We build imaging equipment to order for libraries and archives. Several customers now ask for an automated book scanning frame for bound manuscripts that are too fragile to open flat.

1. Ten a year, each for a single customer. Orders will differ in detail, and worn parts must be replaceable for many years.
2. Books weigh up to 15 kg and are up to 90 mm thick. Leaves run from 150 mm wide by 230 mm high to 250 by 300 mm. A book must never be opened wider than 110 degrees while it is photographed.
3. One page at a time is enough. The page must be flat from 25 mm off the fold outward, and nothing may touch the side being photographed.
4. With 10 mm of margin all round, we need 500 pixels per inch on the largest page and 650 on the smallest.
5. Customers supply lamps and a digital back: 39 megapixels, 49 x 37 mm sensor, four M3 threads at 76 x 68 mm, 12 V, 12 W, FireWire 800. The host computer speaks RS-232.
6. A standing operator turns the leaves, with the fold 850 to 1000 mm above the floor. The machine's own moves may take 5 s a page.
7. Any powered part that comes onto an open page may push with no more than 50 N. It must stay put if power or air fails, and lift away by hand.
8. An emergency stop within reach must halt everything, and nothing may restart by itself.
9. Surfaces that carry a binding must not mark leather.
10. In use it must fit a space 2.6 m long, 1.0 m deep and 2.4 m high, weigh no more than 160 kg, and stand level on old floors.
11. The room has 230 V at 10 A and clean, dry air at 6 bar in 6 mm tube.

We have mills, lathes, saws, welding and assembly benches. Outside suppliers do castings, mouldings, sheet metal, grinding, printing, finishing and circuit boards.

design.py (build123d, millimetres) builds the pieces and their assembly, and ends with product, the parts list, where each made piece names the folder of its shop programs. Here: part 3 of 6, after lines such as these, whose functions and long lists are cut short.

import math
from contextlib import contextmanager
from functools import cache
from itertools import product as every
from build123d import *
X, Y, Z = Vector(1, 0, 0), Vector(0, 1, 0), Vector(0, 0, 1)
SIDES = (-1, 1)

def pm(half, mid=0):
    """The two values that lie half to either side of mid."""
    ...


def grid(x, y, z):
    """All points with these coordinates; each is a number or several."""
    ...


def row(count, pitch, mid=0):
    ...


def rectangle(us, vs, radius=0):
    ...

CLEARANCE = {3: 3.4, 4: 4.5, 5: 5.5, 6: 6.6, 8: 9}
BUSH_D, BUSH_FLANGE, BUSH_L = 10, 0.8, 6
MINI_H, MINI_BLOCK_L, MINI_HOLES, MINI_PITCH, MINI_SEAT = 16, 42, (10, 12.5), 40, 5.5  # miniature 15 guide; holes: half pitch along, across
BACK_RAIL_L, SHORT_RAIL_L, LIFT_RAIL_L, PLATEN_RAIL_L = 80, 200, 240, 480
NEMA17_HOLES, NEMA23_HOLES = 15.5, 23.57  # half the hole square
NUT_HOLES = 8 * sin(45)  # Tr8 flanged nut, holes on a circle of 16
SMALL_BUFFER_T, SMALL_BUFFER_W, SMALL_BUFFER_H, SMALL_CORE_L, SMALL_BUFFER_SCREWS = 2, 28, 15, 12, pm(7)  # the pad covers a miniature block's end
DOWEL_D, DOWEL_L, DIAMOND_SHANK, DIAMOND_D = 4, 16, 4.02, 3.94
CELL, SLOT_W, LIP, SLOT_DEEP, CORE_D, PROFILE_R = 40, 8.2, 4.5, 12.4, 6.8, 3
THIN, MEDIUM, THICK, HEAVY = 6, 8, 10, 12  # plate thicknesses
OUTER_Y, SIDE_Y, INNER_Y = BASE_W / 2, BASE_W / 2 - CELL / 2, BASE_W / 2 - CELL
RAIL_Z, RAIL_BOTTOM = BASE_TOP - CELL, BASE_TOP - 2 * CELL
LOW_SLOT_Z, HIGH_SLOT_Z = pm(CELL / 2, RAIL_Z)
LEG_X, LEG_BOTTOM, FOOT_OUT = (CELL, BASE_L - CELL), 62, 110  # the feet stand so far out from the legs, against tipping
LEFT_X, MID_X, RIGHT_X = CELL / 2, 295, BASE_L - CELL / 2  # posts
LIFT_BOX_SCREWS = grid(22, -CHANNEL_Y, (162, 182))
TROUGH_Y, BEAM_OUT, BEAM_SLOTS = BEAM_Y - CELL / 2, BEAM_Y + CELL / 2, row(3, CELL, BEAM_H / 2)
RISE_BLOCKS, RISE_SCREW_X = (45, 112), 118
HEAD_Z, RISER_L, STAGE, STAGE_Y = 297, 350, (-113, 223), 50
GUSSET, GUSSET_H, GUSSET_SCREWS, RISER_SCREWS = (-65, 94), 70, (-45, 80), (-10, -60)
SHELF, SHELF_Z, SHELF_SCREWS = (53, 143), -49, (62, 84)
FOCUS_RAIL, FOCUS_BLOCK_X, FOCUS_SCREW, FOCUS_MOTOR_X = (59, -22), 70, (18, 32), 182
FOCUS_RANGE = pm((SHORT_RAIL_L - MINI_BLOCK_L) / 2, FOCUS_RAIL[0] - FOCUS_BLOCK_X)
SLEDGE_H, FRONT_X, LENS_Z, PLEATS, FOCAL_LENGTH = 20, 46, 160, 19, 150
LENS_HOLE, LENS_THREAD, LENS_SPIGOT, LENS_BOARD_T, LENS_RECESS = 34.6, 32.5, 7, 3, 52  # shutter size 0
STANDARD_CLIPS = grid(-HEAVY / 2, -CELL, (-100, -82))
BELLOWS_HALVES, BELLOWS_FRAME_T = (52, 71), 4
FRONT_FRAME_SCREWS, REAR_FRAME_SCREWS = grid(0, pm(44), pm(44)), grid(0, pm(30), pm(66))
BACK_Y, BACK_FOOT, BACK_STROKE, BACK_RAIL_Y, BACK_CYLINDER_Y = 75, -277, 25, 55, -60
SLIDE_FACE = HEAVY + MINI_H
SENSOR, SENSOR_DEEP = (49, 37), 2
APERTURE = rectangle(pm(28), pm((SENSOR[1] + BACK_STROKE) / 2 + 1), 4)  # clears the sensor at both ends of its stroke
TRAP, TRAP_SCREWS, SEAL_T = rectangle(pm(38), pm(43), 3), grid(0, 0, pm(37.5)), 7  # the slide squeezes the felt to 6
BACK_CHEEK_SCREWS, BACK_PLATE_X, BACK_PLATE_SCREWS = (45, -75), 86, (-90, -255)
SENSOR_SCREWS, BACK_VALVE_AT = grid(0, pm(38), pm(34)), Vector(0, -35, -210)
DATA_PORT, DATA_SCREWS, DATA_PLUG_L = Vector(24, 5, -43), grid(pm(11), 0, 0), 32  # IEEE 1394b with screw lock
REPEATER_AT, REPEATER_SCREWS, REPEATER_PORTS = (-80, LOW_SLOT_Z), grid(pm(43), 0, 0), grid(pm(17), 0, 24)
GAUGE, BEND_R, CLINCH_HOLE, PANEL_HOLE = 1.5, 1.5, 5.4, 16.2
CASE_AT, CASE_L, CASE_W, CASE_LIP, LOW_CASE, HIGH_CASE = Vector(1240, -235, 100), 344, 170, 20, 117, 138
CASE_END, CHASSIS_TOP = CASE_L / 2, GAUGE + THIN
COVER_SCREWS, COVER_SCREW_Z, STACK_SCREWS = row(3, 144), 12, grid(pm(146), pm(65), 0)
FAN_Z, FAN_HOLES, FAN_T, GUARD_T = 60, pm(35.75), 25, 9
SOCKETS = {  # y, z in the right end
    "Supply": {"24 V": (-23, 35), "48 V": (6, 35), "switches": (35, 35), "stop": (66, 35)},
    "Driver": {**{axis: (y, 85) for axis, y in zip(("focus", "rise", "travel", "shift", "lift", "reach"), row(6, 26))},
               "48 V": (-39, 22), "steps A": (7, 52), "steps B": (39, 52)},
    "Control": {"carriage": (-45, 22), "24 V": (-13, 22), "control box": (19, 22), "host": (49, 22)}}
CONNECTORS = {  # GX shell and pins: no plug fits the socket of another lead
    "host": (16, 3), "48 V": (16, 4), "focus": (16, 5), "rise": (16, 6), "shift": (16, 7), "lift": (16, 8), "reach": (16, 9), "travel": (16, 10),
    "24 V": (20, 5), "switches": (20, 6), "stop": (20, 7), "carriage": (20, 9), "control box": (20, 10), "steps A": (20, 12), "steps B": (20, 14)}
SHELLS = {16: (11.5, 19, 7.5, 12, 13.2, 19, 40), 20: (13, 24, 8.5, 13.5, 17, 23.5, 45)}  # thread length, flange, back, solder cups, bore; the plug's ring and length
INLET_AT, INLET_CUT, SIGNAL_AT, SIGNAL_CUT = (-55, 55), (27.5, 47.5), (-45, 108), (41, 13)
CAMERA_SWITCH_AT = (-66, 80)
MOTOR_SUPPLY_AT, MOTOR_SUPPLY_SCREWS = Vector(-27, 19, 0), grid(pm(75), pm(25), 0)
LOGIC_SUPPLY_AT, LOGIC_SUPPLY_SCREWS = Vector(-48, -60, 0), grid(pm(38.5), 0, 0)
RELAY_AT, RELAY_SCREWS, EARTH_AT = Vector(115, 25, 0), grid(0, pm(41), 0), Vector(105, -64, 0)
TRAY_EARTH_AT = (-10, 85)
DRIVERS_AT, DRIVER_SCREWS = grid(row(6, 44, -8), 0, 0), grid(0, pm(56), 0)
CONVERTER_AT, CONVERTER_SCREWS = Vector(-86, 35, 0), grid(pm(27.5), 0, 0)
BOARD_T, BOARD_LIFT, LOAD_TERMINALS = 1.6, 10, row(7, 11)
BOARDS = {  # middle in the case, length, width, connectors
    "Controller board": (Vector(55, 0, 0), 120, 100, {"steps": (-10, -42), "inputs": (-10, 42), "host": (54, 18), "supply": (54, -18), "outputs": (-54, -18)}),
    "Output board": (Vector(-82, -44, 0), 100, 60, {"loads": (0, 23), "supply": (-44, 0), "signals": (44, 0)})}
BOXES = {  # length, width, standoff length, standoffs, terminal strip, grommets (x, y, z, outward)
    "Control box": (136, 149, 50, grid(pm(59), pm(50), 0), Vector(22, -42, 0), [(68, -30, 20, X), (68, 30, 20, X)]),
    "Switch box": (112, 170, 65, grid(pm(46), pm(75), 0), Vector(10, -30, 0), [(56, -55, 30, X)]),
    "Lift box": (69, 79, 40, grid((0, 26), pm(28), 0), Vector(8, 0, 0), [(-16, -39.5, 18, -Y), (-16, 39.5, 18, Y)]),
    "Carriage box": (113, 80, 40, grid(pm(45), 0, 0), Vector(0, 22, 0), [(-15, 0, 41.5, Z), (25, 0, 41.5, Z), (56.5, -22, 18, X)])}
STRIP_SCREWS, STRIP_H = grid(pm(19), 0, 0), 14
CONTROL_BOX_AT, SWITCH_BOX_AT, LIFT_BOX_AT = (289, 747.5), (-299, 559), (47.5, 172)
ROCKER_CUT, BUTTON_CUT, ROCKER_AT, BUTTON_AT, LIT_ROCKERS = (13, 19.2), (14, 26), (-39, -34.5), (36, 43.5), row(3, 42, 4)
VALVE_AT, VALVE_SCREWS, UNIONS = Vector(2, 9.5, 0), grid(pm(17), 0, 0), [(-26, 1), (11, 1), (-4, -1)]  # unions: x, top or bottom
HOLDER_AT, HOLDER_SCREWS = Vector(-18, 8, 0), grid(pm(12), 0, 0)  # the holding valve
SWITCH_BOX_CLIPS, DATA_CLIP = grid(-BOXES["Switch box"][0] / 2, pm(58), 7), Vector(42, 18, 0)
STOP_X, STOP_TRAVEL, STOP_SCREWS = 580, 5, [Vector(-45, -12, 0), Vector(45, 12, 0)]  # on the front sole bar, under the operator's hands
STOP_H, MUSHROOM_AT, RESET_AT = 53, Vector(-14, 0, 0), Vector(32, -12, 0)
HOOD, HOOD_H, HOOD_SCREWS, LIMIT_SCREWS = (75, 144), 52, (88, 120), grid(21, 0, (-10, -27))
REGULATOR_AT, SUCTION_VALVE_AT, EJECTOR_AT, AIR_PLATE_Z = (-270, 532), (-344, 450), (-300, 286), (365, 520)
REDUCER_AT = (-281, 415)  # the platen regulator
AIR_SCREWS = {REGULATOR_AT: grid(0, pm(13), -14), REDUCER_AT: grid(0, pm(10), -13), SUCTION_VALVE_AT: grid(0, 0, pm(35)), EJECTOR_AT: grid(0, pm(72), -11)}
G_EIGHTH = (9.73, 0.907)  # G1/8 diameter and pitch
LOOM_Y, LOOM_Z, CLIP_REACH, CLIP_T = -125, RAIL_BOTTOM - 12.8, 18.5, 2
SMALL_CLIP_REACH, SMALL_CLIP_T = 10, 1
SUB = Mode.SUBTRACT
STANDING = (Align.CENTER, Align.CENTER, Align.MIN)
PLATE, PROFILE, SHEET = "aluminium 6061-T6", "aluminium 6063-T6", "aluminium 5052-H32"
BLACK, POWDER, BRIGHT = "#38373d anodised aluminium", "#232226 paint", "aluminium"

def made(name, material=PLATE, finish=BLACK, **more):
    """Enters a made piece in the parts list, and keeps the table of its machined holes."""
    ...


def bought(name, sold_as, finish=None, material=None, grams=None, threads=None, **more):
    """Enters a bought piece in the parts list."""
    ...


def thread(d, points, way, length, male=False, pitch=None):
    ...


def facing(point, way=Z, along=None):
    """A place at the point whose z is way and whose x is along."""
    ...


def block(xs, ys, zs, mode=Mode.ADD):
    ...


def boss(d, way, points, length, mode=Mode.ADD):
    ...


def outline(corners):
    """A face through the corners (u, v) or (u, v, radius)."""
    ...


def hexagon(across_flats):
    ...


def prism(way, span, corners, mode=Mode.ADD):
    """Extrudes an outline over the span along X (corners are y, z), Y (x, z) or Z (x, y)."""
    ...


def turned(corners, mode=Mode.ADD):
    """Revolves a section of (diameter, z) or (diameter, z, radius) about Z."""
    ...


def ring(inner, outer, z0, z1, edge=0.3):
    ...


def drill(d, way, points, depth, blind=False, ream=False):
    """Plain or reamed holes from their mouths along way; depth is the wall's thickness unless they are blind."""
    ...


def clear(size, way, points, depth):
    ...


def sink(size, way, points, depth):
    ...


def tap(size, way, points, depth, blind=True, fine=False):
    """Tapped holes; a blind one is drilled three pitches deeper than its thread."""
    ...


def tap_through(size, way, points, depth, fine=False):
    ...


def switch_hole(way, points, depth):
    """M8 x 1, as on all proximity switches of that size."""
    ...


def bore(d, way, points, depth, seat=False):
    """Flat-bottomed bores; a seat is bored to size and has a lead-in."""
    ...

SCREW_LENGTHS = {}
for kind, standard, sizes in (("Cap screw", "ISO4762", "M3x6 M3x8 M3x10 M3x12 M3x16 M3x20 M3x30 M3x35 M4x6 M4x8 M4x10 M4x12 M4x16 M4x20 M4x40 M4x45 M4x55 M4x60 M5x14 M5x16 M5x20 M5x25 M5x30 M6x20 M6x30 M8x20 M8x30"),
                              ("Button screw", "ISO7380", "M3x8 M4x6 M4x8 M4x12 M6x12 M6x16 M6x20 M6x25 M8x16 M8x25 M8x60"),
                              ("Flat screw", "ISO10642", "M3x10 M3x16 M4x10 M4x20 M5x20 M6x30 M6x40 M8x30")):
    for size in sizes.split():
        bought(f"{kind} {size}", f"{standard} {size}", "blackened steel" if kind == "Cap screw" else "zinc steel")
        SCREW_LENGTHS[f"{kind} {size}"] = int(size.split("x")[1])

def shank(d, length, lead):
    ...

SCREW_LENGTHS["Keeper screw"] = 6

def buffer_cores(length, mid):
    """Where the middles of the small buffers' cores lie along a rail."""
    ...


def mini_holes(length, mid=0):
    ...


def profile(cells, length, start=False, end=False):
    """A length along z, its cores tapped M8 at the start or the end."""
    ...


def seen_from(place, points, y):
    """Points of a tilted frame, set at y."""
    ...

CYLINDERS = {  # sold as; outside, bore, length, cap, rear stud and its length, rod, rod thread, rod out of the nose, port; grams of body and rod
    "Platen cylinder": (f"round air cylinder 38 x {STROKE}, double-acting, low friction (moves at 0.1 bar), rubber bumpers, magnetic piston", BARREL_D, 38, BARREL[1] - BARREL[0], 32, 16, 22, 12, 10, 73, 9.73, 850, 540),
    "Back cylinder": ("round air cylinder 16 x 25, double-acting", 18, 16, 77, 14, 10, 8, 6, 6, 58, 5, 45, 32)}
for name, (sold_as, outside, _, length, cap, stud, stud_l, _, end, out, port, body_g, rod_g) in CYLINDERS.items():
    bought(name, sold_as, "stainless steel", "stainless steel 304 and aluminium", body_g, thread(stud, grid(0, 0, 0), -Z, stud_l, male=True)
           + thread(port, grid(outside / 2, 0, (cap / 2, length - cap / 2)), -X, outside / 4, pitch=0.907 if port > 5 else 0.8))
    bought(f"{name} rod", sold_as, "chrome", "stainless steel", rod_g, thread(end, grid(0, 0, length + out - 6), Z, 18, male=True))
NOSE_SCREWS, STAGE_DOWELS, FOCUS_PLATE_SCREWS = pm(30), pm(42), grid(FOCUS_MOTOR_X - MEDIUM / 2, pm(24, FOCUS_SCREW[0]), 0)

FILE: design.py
FOCUS_SWITCH = Vector(FRONT_X + FOCUS_RANGE[0] - HEAVY / 2, 0, 0)
SLEDGE_Z, SLEDGE_SCREWS = THICK + MINI_H, pm(5.5)


@made("Riser", PROFILE)
def make_riser():
    with BuildPart() as p:
        profile(2, RISER_L, end=True)
    return p.part


@made("Stage", finish="#6a6a70 anodised aluminium")
def make_stage():
    with BuildPart() as p:
        prism(Z, (0, THICK), rectangle(STAGE, pm(STAGE_Y), 1))
        sink(8, -Z, grid(0, pm(CELL / 2), THICK), THICK)
        clear(4, Z, grid(GUSSET_SCREWS, pm(STAGE_Y - THICK / 2), 0) + FOCUS_PLATE_SCREWS, THICK)
        tap_through(3, Z, grid(mini_holes(SHORT_RAIL_L, FOCUS_RAIL[0]), FOCUS_RAIL[1], 0), THICK)
        tap_through(4, -Z, grid(buffer_cores(SHORT_RAIL_L, FOCUS_RAIL[0]), [FOCUS_RAIL[1] + y for y in SMALL_BUFFER_SCREWS], THICK), THICK)
        switch_hole(Z, [FOCUS_SWITCH], THICK)
        for way, x in zip((X, -X), STAGE):
            tap(5, way, grid(x, NOSE_SCREWS, THICK / 2), 15)
        drill(DOWEL_D, -X, grid(STAGE[1], STAGE_DOWELS, THICK / 2), DOWEL_L / 2, blind=True, ream=True)
    return p.part


@made("Stage gusset")
def make_stage_gusset():
    with BuildPart() as p:
        prism(Y, pm(THICK / 2), [(GUSSET[0], 0), (GUSSET[0], -GUSSET_H, 55), (GUSSET[1], -GUSSET_H, 2), (GUSSET[1], 0)])
        prism(Y, pm(THICK / 2), rectangle((-20, 50), (-50, -21), 6), SUB)
        clear(6, Y, grid(0, -THICK / 2, RISER_SCREWS), THICK)
        clear(4, Y, grid(SHELF_SCREWS, -THICK / 2, SHELF_Z - MEDIUM / 2), THICK)
        tap(4, -Z, grid(GUSSET_SCREWS, 0, 0), 12)
    return p.part


@made("Rise motor shelf")
def make_rise_motor_shelf():
    with BuildPart() as p:
        prism(Z, (-MEDIUM, 0), rectangle([x - RISE_SCREW_X for x in SHELF], pm(CELL), 2))
        drill(22.2, -Z, grid(0, 0, 0), MEDIUM)  # NEMA 17 pilot
        clear(3, -Z, grid(pm(NEMA17_HOLES), pm(NEMA17_HOLES), 0), MEDIUM)
        for side in SIDES:
            tap(4, Y * -side, grid([x - RISE_SCREW_X for x in SHELF_SCREWS], side * CELL, -MEDIUM / 2), 12)
    return p.part


@made("Focus motor plate")
def make_focus_motor_plate():
    foot = THICK - FOCUS_SCREW[1]
    with BuildPart() as p:
        prism(X, (-MEDIUM, 0), [(-30, foot), (30, foot), (30, 23, 5), (-30, 23, 5)])
        drill(22.2, -X, grid(0, 0, 0), MEDIUM)  # NEMA 17 pilot
        clear(3, -X, grid(0, pm(NEMA17_HOLES), pm(NEMA17_HOLES)), MEDIUM)
        tap(4, Z, grid(-MEDIUM / 2, pm(24), foot), 12)
    return p.part


@made("Nose plate")
def make_nose_plate():
    with BuildPart() as p:
        prism(X, (-MEDIUM, 0), rectangle(pm(STAGE_Y), (0, 45), 2))
        clear(5, -X, grid(0, NOSE_SCREWS, THICK / 2), MEDIUM)
        drill(BUSH_D, -X, grid(0, *FOCUS_SCREW), MEDIUM, ream=True)
    return p.part


@made("Focus sledge")
def make_focus_sledge():
    front = FRONT_X - FOCUS_BLOCK_X
    with BuildPart() as p:
        block(pm(front), pm(17.5), (0, SLEDGE_H))
        clear(3, Z, grid(pm(MINI_HOLES[0]), pm(MINI_HOLES[1]), 0), SLEDGE_H)
        bore(6.5, -Z, grid(pm(MINI_HOLES[0]), pm(MINI_HOLES[1]), SLEDGE_H), SLEDGE_H - HEAVY)
        tap(4, X, grid(front, SLEDGE_SCREWS, SLEDGE_H / 2), 10)
    return p.part


@made("Front standard")
def make_front_standard():
    """The origin lies on the lens axis, in the face that takes the bellows."""
    foot, nut = SLEDGE_Z - 3 - LENS_Z, Vector(0, FOCUS_SCREW[0], FOCUS_SCREW[1] - LENS_Z)
    half = [(CELL, -70, 10), (56, -55, 4), (56, 62, 6)]
    sole = [(-CELL, foot + 4, 2), (-6, foot + 4, 1), (-6, foot, 1), (CELL, foot, 2)]  # the step passes over the buffer
    with BuildPart() as p:
        prism(X, (-HEAVY, 0), sole + half + [(-y, z, r) for y, z, r in reversed(half)])
        bore(LENS_RECESS, -X, grid(0, 0, 0), HEAVY - LENS_BOARD_T)
        bore(LENS_HOLE, -X, grid(0, 0, 0), HEAVY)
        tap(4, Y, STANDARD_CLIPS, 8)
        drill(10.5, -X, [nut], HEAVY)
        clear(3, -X, [nut + at for at in grid(0, pm(NUT_HOLES), pm(NUT_HOLES))] + FRONT_FRAME_SCREWS, HEAVY)
        clear(4, -X, grid(0, [FOCUS_RAIL[1] + y for y in SLEDGE_SCREWS], SLEDGE_Z + SLEDGE_H / 2 - LENS_Z), HEAVY)
    return p.part


LENS = f"repro lens {FOCAL_LENGTH} mm f/5.6 in electronic shutter size 0, 12 V, 24 V trigger"


@bought("Lens", LENS, "black paint", "aluminium and glass", 380, thread(LENS_THREAD, grid(0, 0, 0), -Z, LENS_SPIGOT, True, 0.5))
def make_lens():
    with BuildPart() as p:
        turned([(24, -30), (31, -30), (31, -LENS_SPIGOT), (LENS_THREAD, -LENS_SPIGOT), (LENS_THREAD, 0), (76, 0), (76, 11), (70, 14), (48, 14), (48, 20), (42, 20), (42, 28), (38, 28), (38, 20), (24, 20)])
    return p.part


@bought("Lens glass", LENS, "clear", "glass", 20)
def make_lens_glass():
    with BuildPart() as p:
        turned([(0, 20), (38, 20), (38, 22), (20, 26, 40), (0, 26)])
    return p.part


@bought("Lens ring", "retaining ring M32.5 x 0.5 with centring collar", "black paint", "aluminium", 6, thread(LENS_THREAD, grid(0, 0, -1.5), Z, 5.5, pitch=0.5))
def make_lens_ring():
    with BuildPart() as p:
        ring(LENS_THREAD, 42, 0, 4)
        ring(LENS_THREAD, LENS_HOLE - 0.1, -1.5, 1)
    return p.part


@bought("Bellows", "tapered view camera bellows, 104 to 142 square, 300 extension", "#1c1b1e fabric", "fabric", 120)
def make_bellows():
    length, folds, (front, rear) = STAGE[1] - FRONT_X - 2 * BELLOWS_FRAME_T, 2 * PLEATS, BELLOWS_HALVES

    def pleated(wall):
        halves = [front + (rear - front) * k / folds - 7 * (k % 2) - wall for k in range(folds + 1)]
        return Solid.make_loft([Wire.make_polygon([(length * k / folds, y, z) for y, z, _ in rectangle(pm(h), pm(h))]) for k, h in enumerate(halves)], ruled=True)
    with BuildPart() as p:
        add(pleated(0))
        add(pleated(2), mode=SUB)
    return p.part


def bellows_frame(half, holes):
    prism(X, (0, BELLOWS_FRAME_T), rectangle(pm(half), pm(half), 1))
    prism(X, (0, BELLOWS_FRAME_T), rectangle(pm(half - 12), pm(half - 12), 6), SUB)
    tap_through(3, X, holes, BELLOWS_FRAME_T)


@made("Front bellows frame")
def make_front_bellows_frame():
    with BuildPart() as p:
        bellows_frame(BELLOWS_HALVES[0], FRONT_FRAME_SCREWS)
    return p.part


@made("Rear bellows frame")
def make_rear_bellows_frame():
    with BuildPart() as p:
        bellows_frame(BELLOWS_HALVES[1], REAR_FRAME_SCREWS)
    return p.part


@made("Rear standard")
def make_rear_standard():
    half = [(STAGE_Y, -257, 10), (STAGE_Y, -110, 10), (BACK_Y, -95, 4), (BACK_Y, 76, 3)]
    with BuildPart() as p:
        prism(X, (0, HEAVY), half + [(-y, z, r) for y, z, r in reversed(half)])
        prism(X, (0, HEAVY), APERTURE, SUB)
        clear(5, X, grid(0, NOSE_SCREWS, THICK / 2 - LENS_Z), HEAVY)
        drill(DOWEL_D, X, grid(0, STAGE_DOWELS, THICK / 2 - LENS_Z), HEAVY, ream=True)
        clear(4, X, TRAP_SCREWS, HEAVY)
        clear(3, X, REAR_FRAME_SCREWS, HEAVY)
        tap(3, -X, grid(HEAVY, pm(BACK_RAIL_Y), mini_holes(BACK_RAIL_L)), 6)
        tap_through(3, X, [BACK_VALVE_AT + at for at in grid(0, 0, pm(12))], HEAVY)
        for side in SIDES:
            tap(4, Y * -side, grid(HEAVY / 2, side * BACK_Y, BACK_CHEEK_SCREWS), 12)
    return p.part


@made("Light trap")
def make_light_trap():
    with BuildPart() as p:
        prism(X, (0, THICK), TRAP)
        prism(X, (0, THICK), APERTURE, SUB)
        tap_through(4, X, TRAP_SCREWS, THICK)
    return p.part


@made("Light seal", "felt", "black felt")
def make_light_seal():
    with BuildPart() as p:
        prism(X, (0, SEAL_T), TRAP)
        prism(X, (0, SEAL_T), APERTURE, SUB)
    return p.part


BACK_TAIL = BACK_FOOT + sum(CYLINDERS["Back cylinder"][k] for k in (3, 9)) + BACK_STROKE / 2


@made("Back slide")
def make_back_slide():
    left, right = pm(9, BACK_CYLINDER_Y)
    with BuildPart() as p:
        prism(X, (0, HEAVY), [(left, BACK_TAIL, 1), (right, BACK_TAIL, 1), (right, -50, 10), (72, -50, 3), (72, 50, 3), (-72, 50, 3), (-72, -50, 3), (left, -60, 3)])
        prism(X, (0, HEAVY), rectangle(pm(26), pm(20), 4), SUB)
        clear(3, X, [at + d for at in grid(0, pm(BACK_RAIL_Y), 0) for d in grid(0, pm(MINI_HOLES[1]), pm(MINI_HOLES[0]))], HEAVY)
        sink(3, X, SENSOR_SCREWS, HEAVY)
        tap(6, Z, grid(HEAVY / 2, BACK_CYLINDER_Y, BACK_TAIL), 14)
    return p.part


BACK_PORT = facing(DATA_PORT, -Z, Y)


def data_port(place):
    """An IEEE 1394b socket between the two threads of its screw lock."""
    with Locations(place):
        Box(8.2, 5.2, 14, mode=SUB)
        with Locations(*DATA_SCREWS):
            Cylinder(1.5, 12, mode=SUB)


@bought("Digital back", "digital camera back, 39 megapixel, 49 x 37 sensor, FireWire 800, 12 V 12 W", "#232226 paint", "aluminium", 650,
        thread(3, SENSOR_SCREWS, X, 6) + thread(3, seen_from(BACK_PORT, DATA_SCREWS, 0), Z, 5))
def make_digital_back():
    with BuildPart() as p:
        prism(X, (4, 44), rectangle(pm(48), pm(43), 6))
        block((0, 4), pm(37), pm(28))
        boss(8, X, SENSOR_SCREWS, 4)
        boss(3, X, SENSOR_SCREWS, 7, SUB)
        block((0, SENSOR_DEEP), pm(SENSOR[0] / 2), pm(SENSOR[1] / 2), SUB)  # the sensor's window
        block((43, 44), pm(25), pm(18), SUB)  # display
        data_port(BACK_PORT)
    return p.part


@bought("Data plug", "FireWire 800 plug with screw lock, moulded on its screened cable", "black plastic", "PVC", 10)
def make_data_plug():
    with BuildPart() as p:
        prism(Y, pm(5), [(-15, 0), (15, 0), (15, 12), (7, 12), (5, DATA_PLUG_L, 2), (-5, DATA_PLUG_L, 2), (-7, 12), (-15, 12)])
        block(pm(4), pm(2.5), (-6.5, 0))
        boss(3.2, Z, DATA_SCREWS, 12, SUB)
    return p.part


@bought("Data repeater", "FireWire 800 repeater, two screw-lock ports, bus powered, flange mount", "black paint", "aluminium", 90,
        thread(3, [at + port for port in REPEATER_PORTS for at in DATA_SCREWS], -Z, 5))
def make_data_repeater():
    with BuildPart() as p:
        prism(Z, (0, 2), rectangle(pm(49), pm(16), 3))
        prism(Z, (0, REPEATER_PORTS[0].Z), rectangle(pm(36), pm(16), 2))
        boss(CLEARANCE[4], Z, REPEATER_SCREWS, 2, SUB)
        for port in REPEATER_PORTS:
            data_port(Pos(port))
    return p.part


@made("Back cheek")
def make_back_cheek():
    rear = BACK_PLATE_X + MEDIUM / 2
    with BuildPart() as p:
        prism(Y, pm(THIN / 2), [(0, 64, 2), (rear, 64, 55), (rear, BACK_FOOT, 5), (48, BACK_FOOT, 2), (48, -126, 10), (24, -126, 10), (24, -170, 8), (0, -170, 2)])
        prism(Y, pm(THIN / 2), rectangle((28, 74), (-62, 17), 8), SUB)
        clear(4, Y, grid(HEAVY / 2, -THIN / 2, BACK_CHEEK_SCREWS) + grid(BACK_PLATE_X, -THIN / 2, BACK_PLATE_SCREWS), THIN)
    return p.part


@made("Back plate")
def make_back_plate():
    with BuildPart() as p:
        prism(X, pm(MEDIUM / 2), rectangle(pm(BACK_Y), (BACK_FOOT, -70), 1))
        prism(X, pm(MEDIUM / 2), rectangle(pm(50), (BACK_FOOT + 30, -95), 15), SUB)
        tap(4, Z, grid(0, pm(60), BACK_FOOT), 10)
        for side in SIDES:
            tap(4, Y * -side, grid(0, side * BACK_Y, BACK_PLATE_SCREWS), 12)
    return p.part


@made("Cylinder bar")
def make_cylinder_bar():
    with BuildPart() as p:
        prism(Z, (-MEDIUM, 0), [(22, -BACK_Y, 3), (BACK_PLATE_X + 5, -BACK_Y, 2), (BACK_PLATE_X + 5, BACK_Y, 2), (65, BACK_Y, 3), (65, -45, 10), (22, -45, 3)])
        clear(4, -Z, grid(BACK_PLATE_X, pm(60), 0), MEDIUM)
        tap_through(10, -Z, grid(SLIDE_FACE + HEAVY / 2, BACK_CYLINDER_Y, 0), MEDIUM)
    return p.part


@bought("Small throttle", "one-way flow control M5, 4 mm tube", "nickel", "brass and PBT", 8, thread(5, grid(0, 0, 0), -Z, 3.5, male=True))
def make_small_throttle():
    with BuildPart() as p:
        turned([(1.8, -3.5), (5, -3.5), (5, 0), (9, 0), (9, 18), (4.1, 18), (4.1, 9), (1.8, 9)])
        boss(5, Y, grid(0, 3, 5), 10)  # needle
    return p.part


@bought("Back valve", "miniature pneumatic solenoid valve 5/3, closed centre, two coils on one lead, 4 mm push-in ports, 24 V DC 1 W", "#8f8f8a plastic", "aluminium and PBT", 75)
def make_back_valve():
    with BuildPart() as p:
        prism(Y, pm(8), [(0, -45), (0, 45), (-8, 45), (-20, 35), (-20, -35), (-8, -45)])
        boss(3.2, -X, grid(0, 0, pm(12)), 20, SUB)
    return p.part


# ---- Folded sheet ----

def fold(way, span, us, vs):
    """A U whose legs' outer faces lie at us, its back at vs[0] and its rim at vs[1]."""
    (left, right), (back, rim) = us, vs
    inside, outer_r = back + math.copysign(GAUGE, rim - back), BEND_R + GAUGE
    prism(way, span, [(left, rim), (left, back, outer_r), (right, back, outer_r), (right, rim),
                      (right - GAUGE, rim), (right - GAUGE, inside, BEND_R), (left + GAUGE, inside, BEND_R), (left + GAUGE, rim)])


def pan(length, width, back, end_rim, side_rim):
    """Four flanges with relieved corners; the ends close over the sides."""
    x, y, relief = length / 2, width / 2, BEND_R + 1.5 * GAUGE
    root = back + math.copysign(relief, end_rim - back)
    fold(Y, pm(y - relief), pm(x), (back, end_rim))
    fold(X, pm(x - relief), pm(y), (back, side_rim))
    for side in SIDES:
        prism(X, (side * x, side * (x - GAUGE)), [(-y, root), (y, root), (y, end_rim, 2), (-y, end_rim, 2)])
        block(pm(x - GAUGE - 0.4), (side * y, side * (y - GAUGE)), (root, side_rim))


def window(size, place, radius=0.5):
    """A cut-out through the sheet whose outer face the place lies in."""
    face = place * outline(rectangle(pm(size[0] / 2), pm(size[1] / 2), radius))
    extrude(face, amount=GAUGE, dir=(place * Pos(-Z)).position - place.position, mode=SUB)


def snap_in(cut, bezel, depth):
    """The body of a panel part, with a sprung barb at either end."""
    x, y = cut[0] / 2 - 0.1, cut[1] / 2 - 0.1
    prism(Z, (-depth, 0), rectangle(pm(x), pm(y), 0.5))
    prism(Z, (0, 2), rectangle(pm(bezel[0] / 2), pm(bezel[1] / 2), 1))
    for side in SIDES:
        prism(X, pm(3), [(side * y, -GAUGE), (side * (y + 0.6), -GAUGE), (side * y, -8)])
        block(pm(x), (side * (y - 0.8), side * (y - 1.6)), (-10, 0), SUB)


@bought("Clinch nut", "CLINCH M4")
def make_clinch_nut():
    with BuildPart() as p:
        turned([(4, -0.9), (CLINCH_HOLE, -0.9), (CLINCH_HOLE, 0), (7.9, 0), (7.9, 2), (4, 2)])
    return p.part


# ---- Electronics cases ----

def on_end(y, z):
    return facing((CASE_END, y, z), X, Y)


def case_tray(name, high):
    pan(CASE_L, CASE_W - 2 * GAUGE, 0, high - GAUGE, CASE_LIP)
    boss(CLINCH_HOLE, Y, grid(COVER_SCREWS, -CASE_W / 2, COVER_SCREW_Z), CASE_W, SUB)
    boss(CLEARANCE[4], Z, STACK_SCREWS, GAUGE, SUB)
    boss(76, X, grid(-CASE_END, 0, FAN_Z), GAUGE, SUB)
    boss(CLEARANCE[4], X, grid(-CASE_END, FAN_HOLES, [FAN_Z + z for z in FAN_HOLES]), GAUGE, SUB)  # 80 mm fan
    for use, at in SOCKETS[name].items():
        boss(CONNECTORS[use][0] + 0.2, -X, grid(CASE_END, *at), GAUGE, SUB)  # GX16, GX20


CASE_BOLTS = grid(pm(CELL / 2, LEG_X[1] - CASE_AT.X), (CELL - CASE_W) / 2, 0)

@made("Supply tray", SHEET, POWDER)
def make_supply_tray():
    with BuildPart() as p:
        case_tray("Supply", LOW_CASE)
        window(INLET_CUT, on_end(*INLET_AT))  # IEC C14
        boss(CLEARANCE[6], Z, CASE_BOLTS, GAUGE, SUB)
        boss(CLEARANCE[4], -X, grid(CASE_END, *TRAY_EARTH_AT), GAUGE, SUB)  # earth stud, masked for coating
    return p.part


@made("Driver tray", SHEET, POWDER)
def make_driver_tray():
    with BuildPart() as p:
        case_tray("Driver", LOW_CASE)
    return p.part


@made("Control tray", SHEET, POWDER)
def make_control_tray():
    with BuildPart() as p:
        case_tray("Control", HIGH_CASE)
        window(SIGNAL_CUT, on_end(*SIGNAL_AT))
        window(ROCKER_CUT, on_end(*CAMERA_SWITCH_AT))
    return p.part


def case_cover(high):
    fold(X, pm(CASE_END), pm(CASE_W / 2), (high, 1))
    boss(CLEARANCE[4], Y, grid(COVER_SCREWS, -CASE_W / 2, COVER_SCREW_Z), CASE_W, SUB)
    for x in row(14, 10, 80):
        window((4, 60), facing((x, CASE_W / 2, FAN_Z), Y), 2)  # air outlets


@made("Stacking cover", SHEET, POWDER)
def make_stacking_cover():
    with BuildPart() as p:
        case_cover(LOW_CASE)
        boss(CLINCH_HOLE, Z, STACK_SCREWS, LOW_CASE, SUB)
    return p.part


@made("Top cover", SHEET, POWDER)
def make_top_cover():
    with BuildPart() as p:
        case_cover(HIGH_CASE)
    return p.part


def chassis():
    prism(Z, (0, THIN), rectangle(pm(CASE_END - 16), pm(CASE_W / 2 - 7), 4))


def moved(points, by):
    return [at + Vector(by) for at in points]


@made("Supply chassis", finish=BRIGHT)
def make_supply_chassis():
    with BuildPart() as p:
        chassis()
        sink(4, Z, moved(MOTOR_SUPPLY_SCREWS, MOTOR_SUPPLY_AT), THIN)
        sink(3, Z, moved(LOGIC_SUPPLY_SCREWS, LOGIC_SUPPLY_AT), THIN)
        tap_through(4, Z, [*STACK_SCREWS, *moved(RELAY_SCREWS, RELAY_AT), EARTH_AT], THIN)
        tap_through(6, Z, CASE_BOLTS, THIN)
    return p.part


@made("Driver chassis", finish=BRIGHT)
def make_driver_chassis():
    with BuildPart() as p:
        chassis()
        clear(4, Z, STACK_SCREWS, THIN)
        tap_through(4, Z, [at + d for at in DRIVERS_AT for d in DRIVER_SCREWS], THIN)
    return p.part


def board_screws(name):
    length, width = BOARDS[name][1:3]
    return grid(pm(length / 2 - 5), pm(width / 2 - 5), 0)


@made("Control chassis", finish=BRIGHT)
def make_control_chassis():
    with BuildPart() as p:
        chassis()
        clear(4, Z, STACK_SCREWS, THIN)
        sink(3, Z, moved(CONVERTER_SCREWS, CONVERTER_AT), THIN)
        tap_through(3, Z, [at for name in BOARDS for at in moved(board_screws(name), BOARDS[name][0])], THIN)
    return p.part


def bare_board(name):
    length, width = BOARDS[name][1:3]
    prism(Z, (0, BOARD_T), rectangle(pm(length / 2), pm(width / 2)))
    boss(3.2, Z, board_screws(name), BOARD_T, SUB)


@made("Controller board", "FR4", "green")
def make_controller_board():
    with BuildPart() as p:
        bare_board("Controller board")
    return p.part


@made("Output board", "FR4", "green")
def make_output_board():
    with BuildPart() as p:
        bare_board("Output board")
    return p.part


STANDOFFS = {"M3x10": (3, 5.5, 10), "M4x40": (4, 7, 40), "M4x50": (4, 7, 50), "M4x65": (4, 7, 65)}  # thread, across flats, length
for name, (size, _, length) in STANDOFFS.items():
    bought(f"Standoff {name}", f"hexagon spacer {name}, male-female, nickel-plated brass", "nickel", "brass",
           threads=thread(size, grid(0, 0, 0), -Z, 5.5, male=True) + thread(size, grid(0, 0, length), -Z, 2 * size))


def make_standoff(name):
    size, across_flats, length = STANDOFFS[name]
    with BuildPart() as p:
        prism(Z, (0, length), hexagon(across_flats))
        turned([*shank(size, 5.5, 0.4), (size, 0), (0, 0)])
        boss(size, -Z, grid(0, 0, length), 2 * size + 1, SUB)
    return p.part


def enclosed_supply(length, width, high, size, mounts):
    """A perforated case with a barrier strip on the step at its right end."""
    end = length / 2
    block(pm(end), pm(width / 2), (0, high))
    block((end - 16, end), pm(width / 2), (high - 18, high), SUB)
    block((end - 14, end - 2), pm(width / 2 - 3), (high - 18, high - 8))
    for x in row(int(length // 14) - 2, 12, -8):
        block(pm(2, x), pm(width / 2 - 8), (high - 1, high), SUB)
    boss(size, Z, mounts, 5, SUB)


@bought("Motor supply", "enclosed power supply 100-240 V AC to 48 V DC, 350 W, 7.3 A, 215 x 115 x 30", "aluminium", "aluminium", 760, thread(4, MOTOR_SUPPLY_SCREWS, Z, 5))
def make_motor_supply():
    with BuildPart() as p:
        enclosed_supply(215, 115, 30, 4, MOTOR_SUPPLY_SCREWS)
    return p.part


@bought("Logic supply", "enclosed power supply 100-240 V AC to 24 V DC, 100 W, 4.5 A, 129 x 97 x 30", "aluminium", "aluminium", 340, thread(3, LOGIC_SUPPLY_SCREWS, Z, 5))
def make_logic_supply():
    with BuildPart() as p:
        enclosed_supply(129, 30, 97, 3, LOGIC_SUPPLY_SCREWS)
    return p.part


@bought("Camera supply", "enclosed DC converter 24 V to 12 V, 36 W, 3 A, 99 x 82 x 30", "aluminium", "aluminium", 230, thread(3, CONVERTER_SCREWS, Z, 5))
def make_camera_supply():
    with BuildPart() as p:
        enclosed_supply(99, 82, 30, 3, CONVERTER_SCREWS)
    return p.part


def flanged_unit(width, length, high, mounts):
    """A case on a flange 4 thick, with a row of terminals on top."""
    block(pm(width / 2), pm(mounts[1].Y + 4), (0, 4))
    prism(Z, (4, high - 10), rectangle(pm(width / 2), pm(length / 2), 1.5))
    block(pm(6), pm(length / 2 - 5), (high - 10, high))
    boss(CLEARANCE[4], Z, mounts, 4, SUB)


@bought("Stop relay", "two-channel safety relay with monitored manual reset, coil 24 V DC, three force-guided contacts 10 A at 48 V DC, flange mount", "#e2b400 plastic", "PA6", 260)
def make_stop_relay():
    with BuildPart() as p:
        flanged_unit(40, 70, 60, RELAY_SCREWS)
    return p.part


@bought("Stepper driver", "stepper motor driver, step and direction, 20-50 V DC, 4.2 A peak", "black paint", "aluminium and ABS", 280)
def make_stepper_driver():
    with BuildPart() as p:
        flanged_unit(34, 100, 75.5, DRIVER_SCREWS)
        for z in row(6, 9, 35):
            block((9, 17), pm(50), pm(3, z), SUB)  # cooling fins
    return p.part


@bought("Fan", "axial fan 80 x 80 x 25, 24 V DC 2 W", "black plastic", "PBT", 80)
def make_fan():
    with BuildPart() as p:
        prism(Z, (0, FAN_T), rectangle(pm(40), pm(40), 4))
        Hole(38)
        Cylinder(17, FAN_T - 2, align=STANDING)
        with Locations((0, 0, FAN_T / 2)), PolarLocations(27.2, 7):
            Box(23, 20, 1, rotation=(50, 0, 0))
        boss(CLEARANCE[4], Z, grid(FAN_HOLES, FAN_HOLES, 0), FAN_T, SUB)
    return p.part


@bought("Fan guard", "finger guard with filter for 80 mm fan", "black plastic", "ABS", 20)
def make_fan_guard():
    with BuildPart() as p:
        prism(Z, (0, GUARD_T), rectangle(pm(42), pm(42), 4))
        Cylinder(38, GUARD_T - 2, align=STANDING, mode=SUB)
        for d in row(5, 13, 45):
            turned(rectangle(pm(4.5, d), (0, GUARD_T)), SUB)
        with Locations((0, 0, GUARD_T - 1)), PolarLocations(0, 2, 45, 180):
            Box(78, 3, 2)
        boss(CLEARANCE[4], Z, grid(FAN_HOLES, FAN_HOLES, 0), GUARD_T, SUB)
    return p.part


bought("Nut M4", "ISO4032 M4")
bought("Panel nut", "panel nut M16 x 1, 18 across flats", "nickel", "brass", 1.4, thread(16, grid(0, 0, 0), Z, 2, pitch=1))
bought("Panel nut M20", "panel nut M20 x 1, 23 across flats", "nickel", "brass", 2.4, thread(20, grid(0, 0, 0), Z, 2, pitch=1))


def connector(use):
    return "GX{} {} pins".format(*CONNECTORS[use])


for use, (shell, pins) in CONNECTORS.items():
    bought(f"Socket {connector(use)}", f"GX aviation connector, {shell} mm panel socket, {pins} pins, 125 V, 5 A", "nickel", "zinc alloy, nickel plated",
           {16: 12, 20: 19}[shell], thread(shell, grid(0, 0, 0), Z, SHELLS[shell][0], True, 1))
    if use != "host":
        bought(f"Plug {connector(use)}", f"GX aviation plug GX{shell}-{pins}, {pins} contacts, 7 mm cable, 5 A", "#55555a paint", "zinc alloy",
               {16: 24, 20: 36}[shell], thread(shell, grid(0, 0, 4.5), Z, SHELLS[shell][0] - 4.5, pitch=1))


def make_socket(shell):
    front, flange, back, cups, inside = SHELLS[shell][:5]
    with BuildPart() as p:
        turned([(0, -cups), (shell - 7, -cups), (shell - 7, -back), (shell, -back), (shell, -2.5), (flange, -2.5), (flange, 0), (shell, 0),
                (shell, front), (inside, front), (inside, 1), (0, 1)])
    return p.part


def make_plug(shell):
    front, (inside, outside, length) = SHELLS[shell][0], SHELLS[shell][4:]
    with BuildPart() as p:
        turned([(0, 1), (inside - 0.3, 1), (inside - 0.3, front), (shell, front), (shell, 4.5), (outside, 4.5), (outside, front + 2.5),
                (shell + 1, front + 2.5), (shell + 1, length - 14), (12, length - 8), (12, length), (0, length)])
    return p.part


SIGNAL_SCREWS = grid(pm(16.65), 0, 2)  # D-sub shell A


@bought("Signal socket", "D-sub HD26 snap-in panel socket", "black plastic", "PBT", 9, thread(3, SIGNAL_SCREWS, -Z, 7))
def make_signal_socket():
    with BuildPart() as p:
        snap_in(SIGNAL_CUT, (44, 16), 14)
        boss(3, -Z, SIGNAL_SCREWS, 8, SUB)
    return p.part


@bought("Signal plug", "D-sub HD26 plug with hood", "#d8d0b8 plastic", "ABS", 20)
def make_signal_plug():
    with BuildPart() as p:
        prism(Y, pm(7.5), [(-20.5, 2), (20.5, 2), (20.5, 17), (13, 17), (7, 36, 2), (-7, 36, 2), (-13, 17), (-20.5, 17)])
        boss(3.2, Z, SIGNAL_SCREWS, 15, SUB)
    return p.part


@bought("Mains inlet", "power entry module IEC C14, 230 V 10 A, two-pole switch, fuse 6.3 A, snap-in", "black plastic", "PA6", 28)
def make_mains_inlet():
    with BuildPart() as p:
        snap_in(INLET_CUT, (31, 51.5), 28)
        prism(Z, (-14, 2), [(-12, -21, 2), (12, -21, 2), (12, -10), (7, -5), (-7, -5), (-12, -10)], SUB)
        for x, y in ((-7, -15), (0, -11), (7, -15)):
            block(pm(1, x), pm(2, y), (-14, -1))
        block(pm(9), pm(6, 14), (2, 5))  # rocker
    return p.part


@bought("Earth tag", "earth ring lug M4, crimped, 1.5 mm2", "tin", "copper", 1)
def make_earth_tag():
    with BuildPart() as p:
        prism(Z, (0, 0.8), rectangle((-4, 12), pm(4), 3.9))
        block((8, 18), pm(2.5), (0, 4.5))
        Hole(2.15)
    return p.part


bought("Toothed washer", "toothed lock washer M4, DIN 6798 A", "zinc steel", "spring steel")
bought("Toothed washer M6", "toothed lock washer M6, DIN 6798 A", "zinc steel", "spring steel")


def make_toothed_washer(inside, outside, thick):
    with BuildPart() as p:
        turned(rectangle((inside, outside), (0, thick)))
        with PolarLocations(outside / 2, 11):
            Box(2, 0.5, 2 * thick, mode=SUB)
    return p.part


# ---- Boxes ----

def box_pan(name):
    length, width, deep, standoffs, _, grommets = BOXES[name]
    pan(length, width, deep + GAUGE, 0.3, 0.3)
    boss(CLEARANCE[4], Z, standoffs, deep + GAUGE, SUB)
    for *at, way in grommets:
        boss(16, -way, [at], GAUGE, SUB)


def back_plate(name):
    length, width, _, standoffs, strip, _ = BOXES[name]
    prism(Z, (-THIN, 0), rectangle(pm(length / 2), pm(width / 2), 1))
    tap_through(4, -Z, standoffs, THIN)
    tap_through(3, -Z, moved(STRIP_SCREWS, strip), THIN)


CONTROL_FRONT = BOXES["Control box"][2] + GAUGE
UNION_SEATS = [facing((x, side * BOXES["Control box"][1] / 2, 24), Y * side) for x, side in UNIONS]
LIT_ROCKER_SEATS = [facing((-BOXES["Switch box"][0] / 2, y, 31), -X, Z) for y in LIT_ROCKERS]
CONTROL_BOLTS = grid(MID_X - CONTROL_BOX_AT[0], (-20, 55), 0)
SWITCH_BOLTS = grid(19, [z - SWITCH_BOX_AT[1] for z in (LOW_SLOT_Z, HIGH_SLOT_Z)], 0)
LIFT_BOLTS = [Vector(at.X - LIFT_BOX_AT[0], at.Z - LIFT_BOX_AT[1], 0) for at in LIFT_BOX_SCREWS]


@made("Control box", SHEET, POWDER)
def make_control_box():
    with BuildPart() as p:
        box_pan("Control box")
        window(ROCKER_CUT, Pos(*ROCKER_AT, CONTROL_FRONT))
        window(BUTTON_CUT, Pos(*BUTTON_AT, CONTROL_FRONT))
        boss(CLEARANCE[3], Z, moved(VALVE_SCREWS, VALVE_AT), CONTROL_FRONT, SUB)
        for seat in UNION_SEATS:
            with Locations(seat):
                Cylinder(PANEL_HOLE / 2, 2 * GAUGE, mode=SUB)
    return p.part


@made("Switch box", SHEET, POWDER)
def make_switch_box():
    with BuildPart() as p:
        box_pan("Switch box")
        for seat in LIT_ROCKER_SEATS:
            window(ROCKER_CUT, seat)
        boss(CLEARANCE[4], X, SWITCH_BOX_CLIPS, GAUGE, SUB)
    return p.part


@made("Lift box", SHEET, POWDER)
def make_lift_box():
    with BuildPart() as p:
        box_pan("Lift box")
    return p.part


@made("Carriage box", SHEET, POWDER)
def make_carriage_box():
    with BuildPart() as p:
        box_pan("Carriage box")
        boss(CLEARANCE[4], Z, [DATA_CLIP], BOXES["Carriage box"][2] + GAUGE, SUB)
    return p.part


@made("Control box plate")
def make_control_box_plate():
    with BuildPart() as p:
        back_plate("Control box")
        clear(6, -Z, CONTROL_BOLTS, THIN)
        tap_through(3, -Z, moved(HOLDER_SCREWS, HOLDER_AT), THIN)
    return p.part


@made("Switch box plate")
def make_switch_box_plate():
    with BuildPart() as p:
        back_plate("Switch box")
        clear(6, -Z, SWITCH_BOLTS, THIN)
    return p.part


@made("Lift box plate")
def make_lift_box_plate():
    with BuildPart() as p:
        back_plate("Lift box")
        clear(4, -Z, LIFT_BOLTS, THIN)
    return p.part


@bought("Terminal strip", "two-tier terminal strip, 18 poles, 1.5 mm2, 10 A", "grey plastic", "PA6 and brass", 22)
def make_terminal_strip():
    with BuildPart() as p:
        block(pm(23), pm(9), (0, 4))
        block(pm(15.75), pm(9), (0, STRIP_H))
        boss(2.4, -Z, grid(row(9, 3.5), pm(5.5), STRIP_H), 2, SUB)
        boss(3.2, Z, STRIP_SCREWS, 4, SUB)
    return p.part


@bought("Grommet", "easy-fit grommet with a conical lip, hole 16, bore 12, 1.5 mm sheet", "black rubber", "rubber", 1.4, flexible=True)
def make_grommet():
    with BuildPart() as p:
        turned([(12, -4), (15, -4), (17.6, -GAUGE), (16, -GAUGE), (16, 0), (21, 0), (21, 2, 1), (12, 2, 0.8)])
    return p.part


bought("Rocker", "rocker switch 21 x 15, snap-in, 10 A", "black plastic", "PA6", 5)
bought("Lit rocker", "lit rocker switch 21 x 15, snap-in, 6 A at 24 V DC", "#ff3030 plastic", "PA6 and PC", 5)


def make_rocker():
    with BuildPart() as p:
        snap_in(ROCKER_CUT, (15, 21), 18)
        prism(X, pm(5), [(-7.5, 2), (7.5, 2), (7.5, 3), (0, 3.6), (-7.5, 6)])
    return p.part


TWIN_BUTTON = "start-stop twin push button 16 x 29, snap-in, 24 V 1 A"


@bought("Twin button", TWIN_BUTTON, "#1f4a34 plastic", "PA6", 10)
def make_twin_button():
    with BuildPart() as p:
        snap_in(BUTTON_CUT, (16, 29), 22)
        prism(Z, (2, 4), rectangle(pm(5.5), (1, 12), 1))
    return p.part


@bought("Stop key", TWIN_BUTTON, "#c0281e plastic", "PC", 1)
def make_stop_key():
    with BuildPart() as p:
        prism(Z, (2, 6), rectangle(pm(5.5), (-12, -1), 1))
    return p.part


@bought("Platen valve", "pneumatic solenoid valve 5/3, direct-acting, exhaust centre, 6 mm push-in ports, 24 V DC 2.5 W", "aluminium", "aluminium and PBT", 190, thread(3, VALVE_SCREWS, -Z, 8))
def make_platen_valve():
    with BuildPart() as p:
        block(pm(30), pm(13.5), (-18, 0))
        prism(X, pm(58), rectangle(pm(11), (-17.5, -0.5), 2))  # coils
        boss(3, -Z, VALVE_SCREWS, 9, SUB)
    return p.part


@bought("Holding valve", "pneumatic pilot-operated check valve, 0.5 to 10 bar, 6 mm push-in ports", "#8f8f8a plastic", "PBT and brass", 30)
def make_holding_valve():
    with BuildPart() as p:
        prism(Z, (0, 22), rectangle(pm(7.5), pm(20), 2))
        prism(Z, (0, 4), rectangle(pm(16), pm(5), 2))
        boss(3.2, Z, HOLDER_SCREWS, 4, SUB)
    return p.part


@bought("Bulkhead union", "push-in bulkhead union M16 x 1, 6 mm tube", "#e0a050 plastic", "brass and POM", 22, thread(16, grid(0, 0, 0), -Z, 14, True, 1))
def make_bulkhead_union():
    with BuildPart() as p:
        turned([*shank(16, 14, 0.5), (16, 0), (12, 5), (12, 10, 1), (0, 10)])
        prism(Z, (0, 5), hexagon(18))
        Hole(3.05)
    return p.part


STOP_STATION = "emergency stop button in its case, two NC contacts, with a reset button, 24 V"


@bought("Stop station", STOP_STATION, "#2b2a2e plastic", "PC", 180)
def make_stop_station():
    with BuildPart() as p:
        prism(Z, (0, STOP_H), rectangle(pm(52), pm(34), 5))
        boss(29.5, Z, [MUSHROOM_AT + Z * STOP_H], 11)
        boss(22.2, Z, [MUSHROOM_AT + Z * STOP_H], 11, SUB)
        boss(CLEARANCE[4], Z, STOP_SCREWS, THIN, SUB)
        boss(9, Z, moved(STOP_SCREWS, Z * THIN), STOP_H, SUB)
    return p.part


@bought("Stop collar", STOP_STATION, "#e2b400 plastic", "PC", 3)
def make_stop_collar():
    with BuildPart() as p:
        turned(rectangle((29.5, 56), (STOP_H, STOP_H + 1)))
    return p.part


@bought("Stop button", STOP_STATION, "#c0281e plastic", "PA6", 25)
def make_stop_button():
    with BuildPart() as p:
        turned([(0, STOP_H + STOP_TRAVEL), (22, STOP_H + STOP_TRAVEL), (22, 73), (40, 76), (40, 92, 7), (0, 92)])
    return p.part


@bought("Reset button", STOP_STATION, "#24509a plastic", "PA6", 5)
def make_reset_button():
    with BuildPart() as p:
        turned([(0, STOP_H), (24, STOP_H), (24, STOP_H + 8, 1), (19, STOP_H + 8), (19, STOP_H + 7), (0, STOP_H + 7)])
    return p.part


@made("Cable hood", "PA12", "#38373d plastic")
def make_cable_hood():
    (start, end), wall = HOOD, 2.5
    with BuildPart() as p:
        prism(Y, pm(CELL / 2), [(start, 0), (start, -HOOD_H, 4), (end, -HOOD_H, 24), (end, 0)])
        prism(Y, (wall - CELL / 2, CELL / 2), [(start + wall, -THIN), (start + wall, wall - HOOD_H, 1.5), (end - wall, wall - HOOD_H, 21.5), (end - wall, -THIN)], SUB)
        boss(CLEARANCE[6], -Z, grid(HOOD_SCREWS, 0, 0), HOOD_H, SUB)
    return p.part


@made("Switch bracket")
def make_switch_bracket():
    with BuildPart() as p:
        prism(Y, (-THIN, 0), rectangle(pm(10, LIMIT_SCREWS[0].X), (-35, BEAM_SLOTS[0] + 10), 3))
        clear(6, -Y, grid(LIMIT_SCREWS[0].X, 0, BEAM_SLOTS[0]), THIN)
        tap_through(3, -Y, LIMIT_SCREWS, THIN)
    return p.part


@bought("Zone switch", "inductive proximity switch, block type, 24 V, 4 mm range on all metals", "aluminium", "zinc alloy", 60)
def make_zone_switch():
    with BuildPart() as p:
        prism(Y, (-THIN - 11, -THIN), [(-35, -2, 2), (31, -2, 2), (31, -35, 2), (0, -35, 2), (-35, -14, 2)])
        boss(10, Y, grid(-26, -THIN, -8), THIN - 0.5)
        boss(3.2, -Y, LIMIT_SCREWS, 20, SUB)
    return p.part


@bought("Cable tie", "cable tie 4.8 x 250, nylon, 220 N", "black plastic", "PA66", 1.8, flexible=True)
def make_cable_tie():
    """Drawn round a 40 profile and a bundle on its +y face."""
    with BuildPart() as p:
        for grow, mode in ((1.3, Mode.ADD), (0, SUB)):
            h, r = CELL / 2 + grow, PROFILE_R + grow
            prism(Z, pm(2.4), [(-h, -h, r), (h, -h, r), (h, h, r), (0, 60 + 2 * grow, 12 + grow), (-h, h, r)], mode)
        block((CELL / 2 + 0.5, CELL / 2 + 5.6), (8, 16), pm(4))
    return p.part


@bought("Relief tie", "cable tie 3.6 x 100, nylon, 130 N", "black plastic", "PA66", flexible=True)
def make_relief_tie():
    """Pulled tight on the cables behind a grommet; drawn round the fullest bundle"""
    with BuildPart() as p:
        turned(rectangle((12, 14.4), (-7.6, -4)))
        block((6.5, 11), pm(3), (-10, -4))
    return p.part


@bought("Loom clip", "rubber-lined steel cable clamp 20, band 15, for M6", "black rubber", "mild steel", 16)
def make_loom_clip():
    """The screw's hole lies on the origin, the loop beside it."""
    middle = Vector(-7.5, CLIP_REACH, LOOM_Z - RAIL_BOTTOM)
    with BuildPart() as p:
        block(pm(7.5), (-7.5, CLIP_REACH), (-CLIP_T, 0))
        boss(25.4, X, [middle], 15)
        boss(20, X, [middle], 15, SUB)
        Hole(CLEARANCE[6] / 2)
    return p.part


for size in (3, 6):
    bought(f"Cable clip {size}", f"cable clamp, nylon P-clip {size}, band 10, for M4", "#d6d6d2 plastic", "PA66", 0.6)


def make_cable_clip(size):
    """The screw's hole lies on the origin and the tab on z = 0; the loop lies toward +y and the cable runs along x."""
    middle = Vector(-5, SMALL_CLIP_REACH, size / 2 + SMALL_CLIP_T)
    with BuildPart() as p:
        block(pm(5), (-5, SMALL_CLIP_REACH), (0, SMALL_CLIP_T))
        boss(size + 2 * SMALL_CLIP_T, X, [middle], 10)
        boss(size, X, [middle], 10, SUB)
        Hole(CLEARANCE[4] / 2)
    return p.part


# ---- Air set: each part lies on the plate at x = 0 ----

@made("Air plate")
def make_air_plate():
    with BuildPart() as p:
        prism(X, (0, THIN), [(-385, 264, 4), (-215, 264, 4), (-215, 320, 4), (-262, 340, 15), (-262, 480, 15), (-246, 500, 4), (-246, 556, 4), (-OUTER_Y, 556, 4), (-OUTER_Y, 320, 6), (-385, 320, 4)])
        clear(6, X, grid(0, -SIDE_Y, AIR_PLATE_Z), THIN)
        tap_through(4, X, [at for middle, points in AIR_SCREWS.items() for at in moved(points, (0, *middle))], THIN)
    return p.part


AIR_PORTS = {REGULATOR_AT: [(Vector(-10, -20, 5), -Y), (Vector(-30, -20, 5), -Y), (Vector(-20, 20, 5), Y), (Vector(-40, 0, 5), -X)],
             SUCTION_VALVE_AT: [(Vector(-55, 0, 10), -X), (Vector(-27, -16, -10), -Y)],
             EJECTOR_AT: [(Vector(-41, 0, 26), -X)]}
REGULATOR = "pressure regulator G1/8, 0.5 to 8 bar, two outlets and a gauge port"
GAUGE_UNIT = "pressure gauge 40, 0 to 10 bar, rear entry G1/8"
SUCTION_VALVE = "pneumatic solenoid valve 3/2, G1/8, 24 V DC 4.8 W"
EJECTOR = "multi-stage vacuum ejector, 300 l/min, with silencer"


def port_threads(unit):
    return [t for at, way in AIR_PORTS[unit] for t in thread(G_EIGHTH[0], [at], -way, 7, pitch=G_EIGHTH[1])]


def air_passages(unit, width):
    boss(CLEARANCE[4], -X, AIR_SCREWS[unit], width, SUB)
    for at, way in AIR_PORTS[unit]:
        boss(G_EIGHTH[0], -way, [at], 8, SUB)


@bought("Regulator", REGULATOR, "#d5d3cc paint", "die-cast zinc", 160, port_threads(REGULATOR_AT))
def make_regulator():
    with BuildPart() as p:
        prism(Z, pm(20), rectangle((-40, 0), pm(20), 2))
        air_passages(REGULATOR_AT, 40)
    return p.part


@bought("Regulator knob", REGULATOR, "black plastic", "POM", 30)
def make_regulator_knob():
    with BuildPart() as p:
        turned([(0, 20), (39, 20), (39, 34), (28, 36), (28, 40), (33, 40), (31, 79, 3), (0, 79)])
        with Locations((0, 0, 46)), PolarLocations(17, 12):
            Cylinder(2, 33, align=STANDING, mode=SUB)
    return p.part


@bought("Platen regulator", "miniature pressure regulator 0.5 to 2 bar with gauge, 6 mm push-in ports and a 4 mm through port", "#38373d plastic", "PBT and brass", 70)
def make_platen_regulator():
    with BuildPart() as p:
        prism(Z, pm(18), rectangle((-35, 0), pm(15), 2))
        boss(22, -X, grid(-35, 0, 4), 8)  # gauge
        boss(20, Z, grid(-21, 0, 18), 26)  # locking knob
        boss(CLEARANCE[4], -X, AIR_SCREWS[REDUCER_AT], 35, SUB)
    return p.part


@bought("Gauge elbow", "long street elbow G1/8", "brass", "brass", 35,
        thread(G_EIGHTH[0], grid(27, 0, 5), X, 6, True, G_EIGHTH[1]) + thread(G_EIGHTH[0], grid(0, 0, 20), -Z, 7, pitch=G_EIGHTH[1]))
def make_gauge_elbow():
    with BuildPart() as p:
        prism(Z, (-3, 20), rectangle(pm(7), pm(7), 1.5))
        boss(G_EIGHTH[0], X, grid(0, 0, 5), 33)
        boss(G_EIGHTH[0], -Z, grid(0, 0, 20), 17, SUB)
        boss(4, X, grid(0, 0, 5), 33, SUB)
    return p.part


@bought("Gauge", GAUGE_UNIT, "black paint", "steel", 55, thread(G_EIGHTH[0], grid(0, 0, 20), -Z, 6, True, G_EIGHTH[1]))
def make_gauge():
    with BuildPart() as p:
        turned([(0, 14), (G_EIGHTH[0], 14), (G_EIGHTH[0], 20), (11, 20), (11, 37), (43, 37, 2), (43, 62), (40, 62), (40, 60), (0, 60)])
    return p.part


@bought("Gauge dial", GAUGE_UNIT, "white plastic", "PC", 3)
def make_gauge_dial():
    with BuildPart() as p:
        turned(rectangle((0, 40), (60, 61.5)))
    return p.part


@bought("Suction valve", SUCTION_VALVE, "#d5d3cc paint", "aluminium", 320, port_threads(SUCTION_VALVE_AT))
def make_suction_valve():
    with BuildPart() as p:
        prism(Z, pm(47), rectangle((-55, 0), pm(16), 3))
        for side in SIDES:
            block((-55, 0), (side * 15.4, side * 16), pm(0.4, 24), SUB)  # the pilot cap's seam
        air_passages(SUCTION_VALVE_AT, 55)
    return p.part


@bought("Suction valve coil", SUCTION_VALVE, "#38373d plastic", "PBT and copper", 90)
def make_suction_valve_coil():
    with BuildPart() as p:
        prism(Z, (47, 130), rectangle((-44, -15), pm(11), 3))
    return p.part


@bought("Ejector", EJECTOR, "#a9aaac anodised aluminium", "aluminium", 420, thread(16, grid(-24, 85, 2), -Y, 12))
def make_ejector():
    with BuildPart() as p:
        prism(Y, pm(85), rectangle((-48, 0), pm(16), 2))
        boss(CLEARANCE[4], -X, AIR_SCREWS[EJECTOR_AT], 48, SUB)
        boss(16, -Y, grid(-24, 85, 2), 170, SUB)
    return p.part


@bought("Ejector head", EJECTOR, "#c8284a anodised aluminium", "aluminium", 200, port_threads(EJECTOR_AT))
def make_ejector_head():
    with BuildPart() as p:
        prism(Y, pm(85), rectangle((-41, 0), (16, 35), 1.5))
        air_passages(EJECTOR_AT, 41)
    return p.part


@bought("Silencer", EJECTOR, "#38373d plastic", "PP and felt", 60)
def make_silencer():
    with BuildPart() as p:
        turned([(16, 0), (28, 0), (28, 6), (47, 8), (47, 95, 2), (24, 95), (24, 12), (16, 12)])
    return p.part


@bought("Push-in fitting", "one-touch air connector G1/8, 6 mm tube, orange collar", "#e0a050 plastic", "brass and POM", 9, thread(G_EIGHTH[0], grid(0, 0, 0), -Z, 6, True, G_EIGHTH[1]))
def make_push_in_fitting():
    with BuildPart() as p:
        turned([*shank(G_EIGHTH[0], 6, 0.5), (G_EIGHTH[0], 0), (11.8, 0), (11.8, 13, 1), (0, 13)])
        prism(Z, (0, 5), hexagon(13))
        Hole(3.05)
    return p.part


# ---- Assembly: each copy is entered with its place, its body and its step ----

WORLD = Location()
PLACES, BODIES, JOINS, STOPS, ORDER, LOADED = {}, {"frame": []}, [], [], [], {}
_body, _steps = ["frame"], [ORDER]


def point(frame, *xyz):
    return list((frame * Pos(*xyz)).position)


def heading(frame, way):
    return list((frame * Pos(way)).position - frame.position)


def place_of(copy):
    piece, _, number = copy.rpartition("-")
    return PLACES[piece][int(number) - 1]


def copies(piece, part):
    return [at * part for at in PLACES[piece]]


def enter(piece, at, body=None):
    PLACES.setdefault(piece, []).append(at)
    name = f"{piece}-{len(PLACES[piece])}"
    BODIES.setdefault(body or _body[-1], []).append(name)
    return name


def step(names, frame=WORLD, side=None, travel=60):
    """The side is a direction in the frame, or a list of moves from the place outward."""
    way_in = {"path": [heading(frame, move) for move in side]} if isinstance(side, list) else {"from": heading(frame, side), "travel": travel} if side else {}
    _steps[-1].append({"put": names, **way_in})
    return names


def in_place(name, how):
    _steps[-1].append({"put": [name], "in_place": how})


def put(piece, frame, at=WORLD, side=None, travel=60, body=None):
    """One copy at frame * at, which comes from that side of the frame."""
    return step([enter(piece, frame * at, body)], frame, side, travel)[0]


def join(a, b, how):
    JOINS.append([a, b, how])
    return a


def stops(joint, ends, mover, others):
    STOPS.extend({"joint": joint, "at": at, "between": [mover, other]} for at, other in zip(ends, others))


@contextmanager
def moving(body):
    _body.append(body)
    yield
    _body.pop()


@contextmanager
def group(name, frame=WORLD, side=None, travel=60):
    """What is put inside is built on the bench, and then fitted as one."""
    _steps.append([])
    yield
    steps = _steps.pop()
    _steps[-1].append({"group": name, "steps": steps})
    step(["@" + name], frame, side, travel)


def screws(piece, frame, way, points, then=None):
    """Screws that go in along way, with their heads' seats at the points; then is their way out of a narrow place."""
    travel = SCREW_LENGTHS[piece] + 2
    return step([enter(piece, frame * facing(p, -way)) for p in points], frame, [-way * travel, then] if then else -way, travel)


def put_profile(piece, frame, at, side=None, travel=60):
    """A length of profile, loaded on the bench with all that lies in its slots."""
    name = enter(piece, frame * at)
    with group("loaded " + name, frame, side, travel):
        step([name])
        LOADED[name] = _steps[-1]
    return name


def load(host, piece, at):
    body = next(body for body, names in BODIES.items() if host in names)
    if len(LOADED[host]) == 1:
        LOADED[host].append({"put": [], "from": heading(place_of(host), -Z), "travel": 0})
    entry = LOADED[host][1]
    entry["put"].append(enter(piece, at, body))
    entry["travel"] = max(entry["travel"], round((place_of(host).inverse() * at).position.Z) + 30)


def slot_nuts(host, frame, way, points, clamped, size=6):
    for p in points:
        seat = Vector(point(frame, p + way * (clamped + LIP)))
        toward_middle = 1 if (place_of(host).inverse() * Pos(seat)).position.Z < 100 else -1
        load(host, f"Slot nut M{size}", facing(seat, Vector(heading(frame, -way)), Vector(heading(place_of(host), Z * toward_middle))))


def bolt_to(host, piece, frame, way, points, clamped, size=6):
    """Screws through a clamped thickness into nuts in the host's slot."""
    slot_nuts(host, frame, way, points, clamped, size)
    return screws(piece, frame, way, points)


def connect(host, frame, way, points, piece="Button screw M8x25"):
    """Connector screws whose heads lie in the host's slot and whose shanks leave its face along way, at the points."""
    for p in points:
        load(host, piece, frame * facing(p - way * LIP, -way))
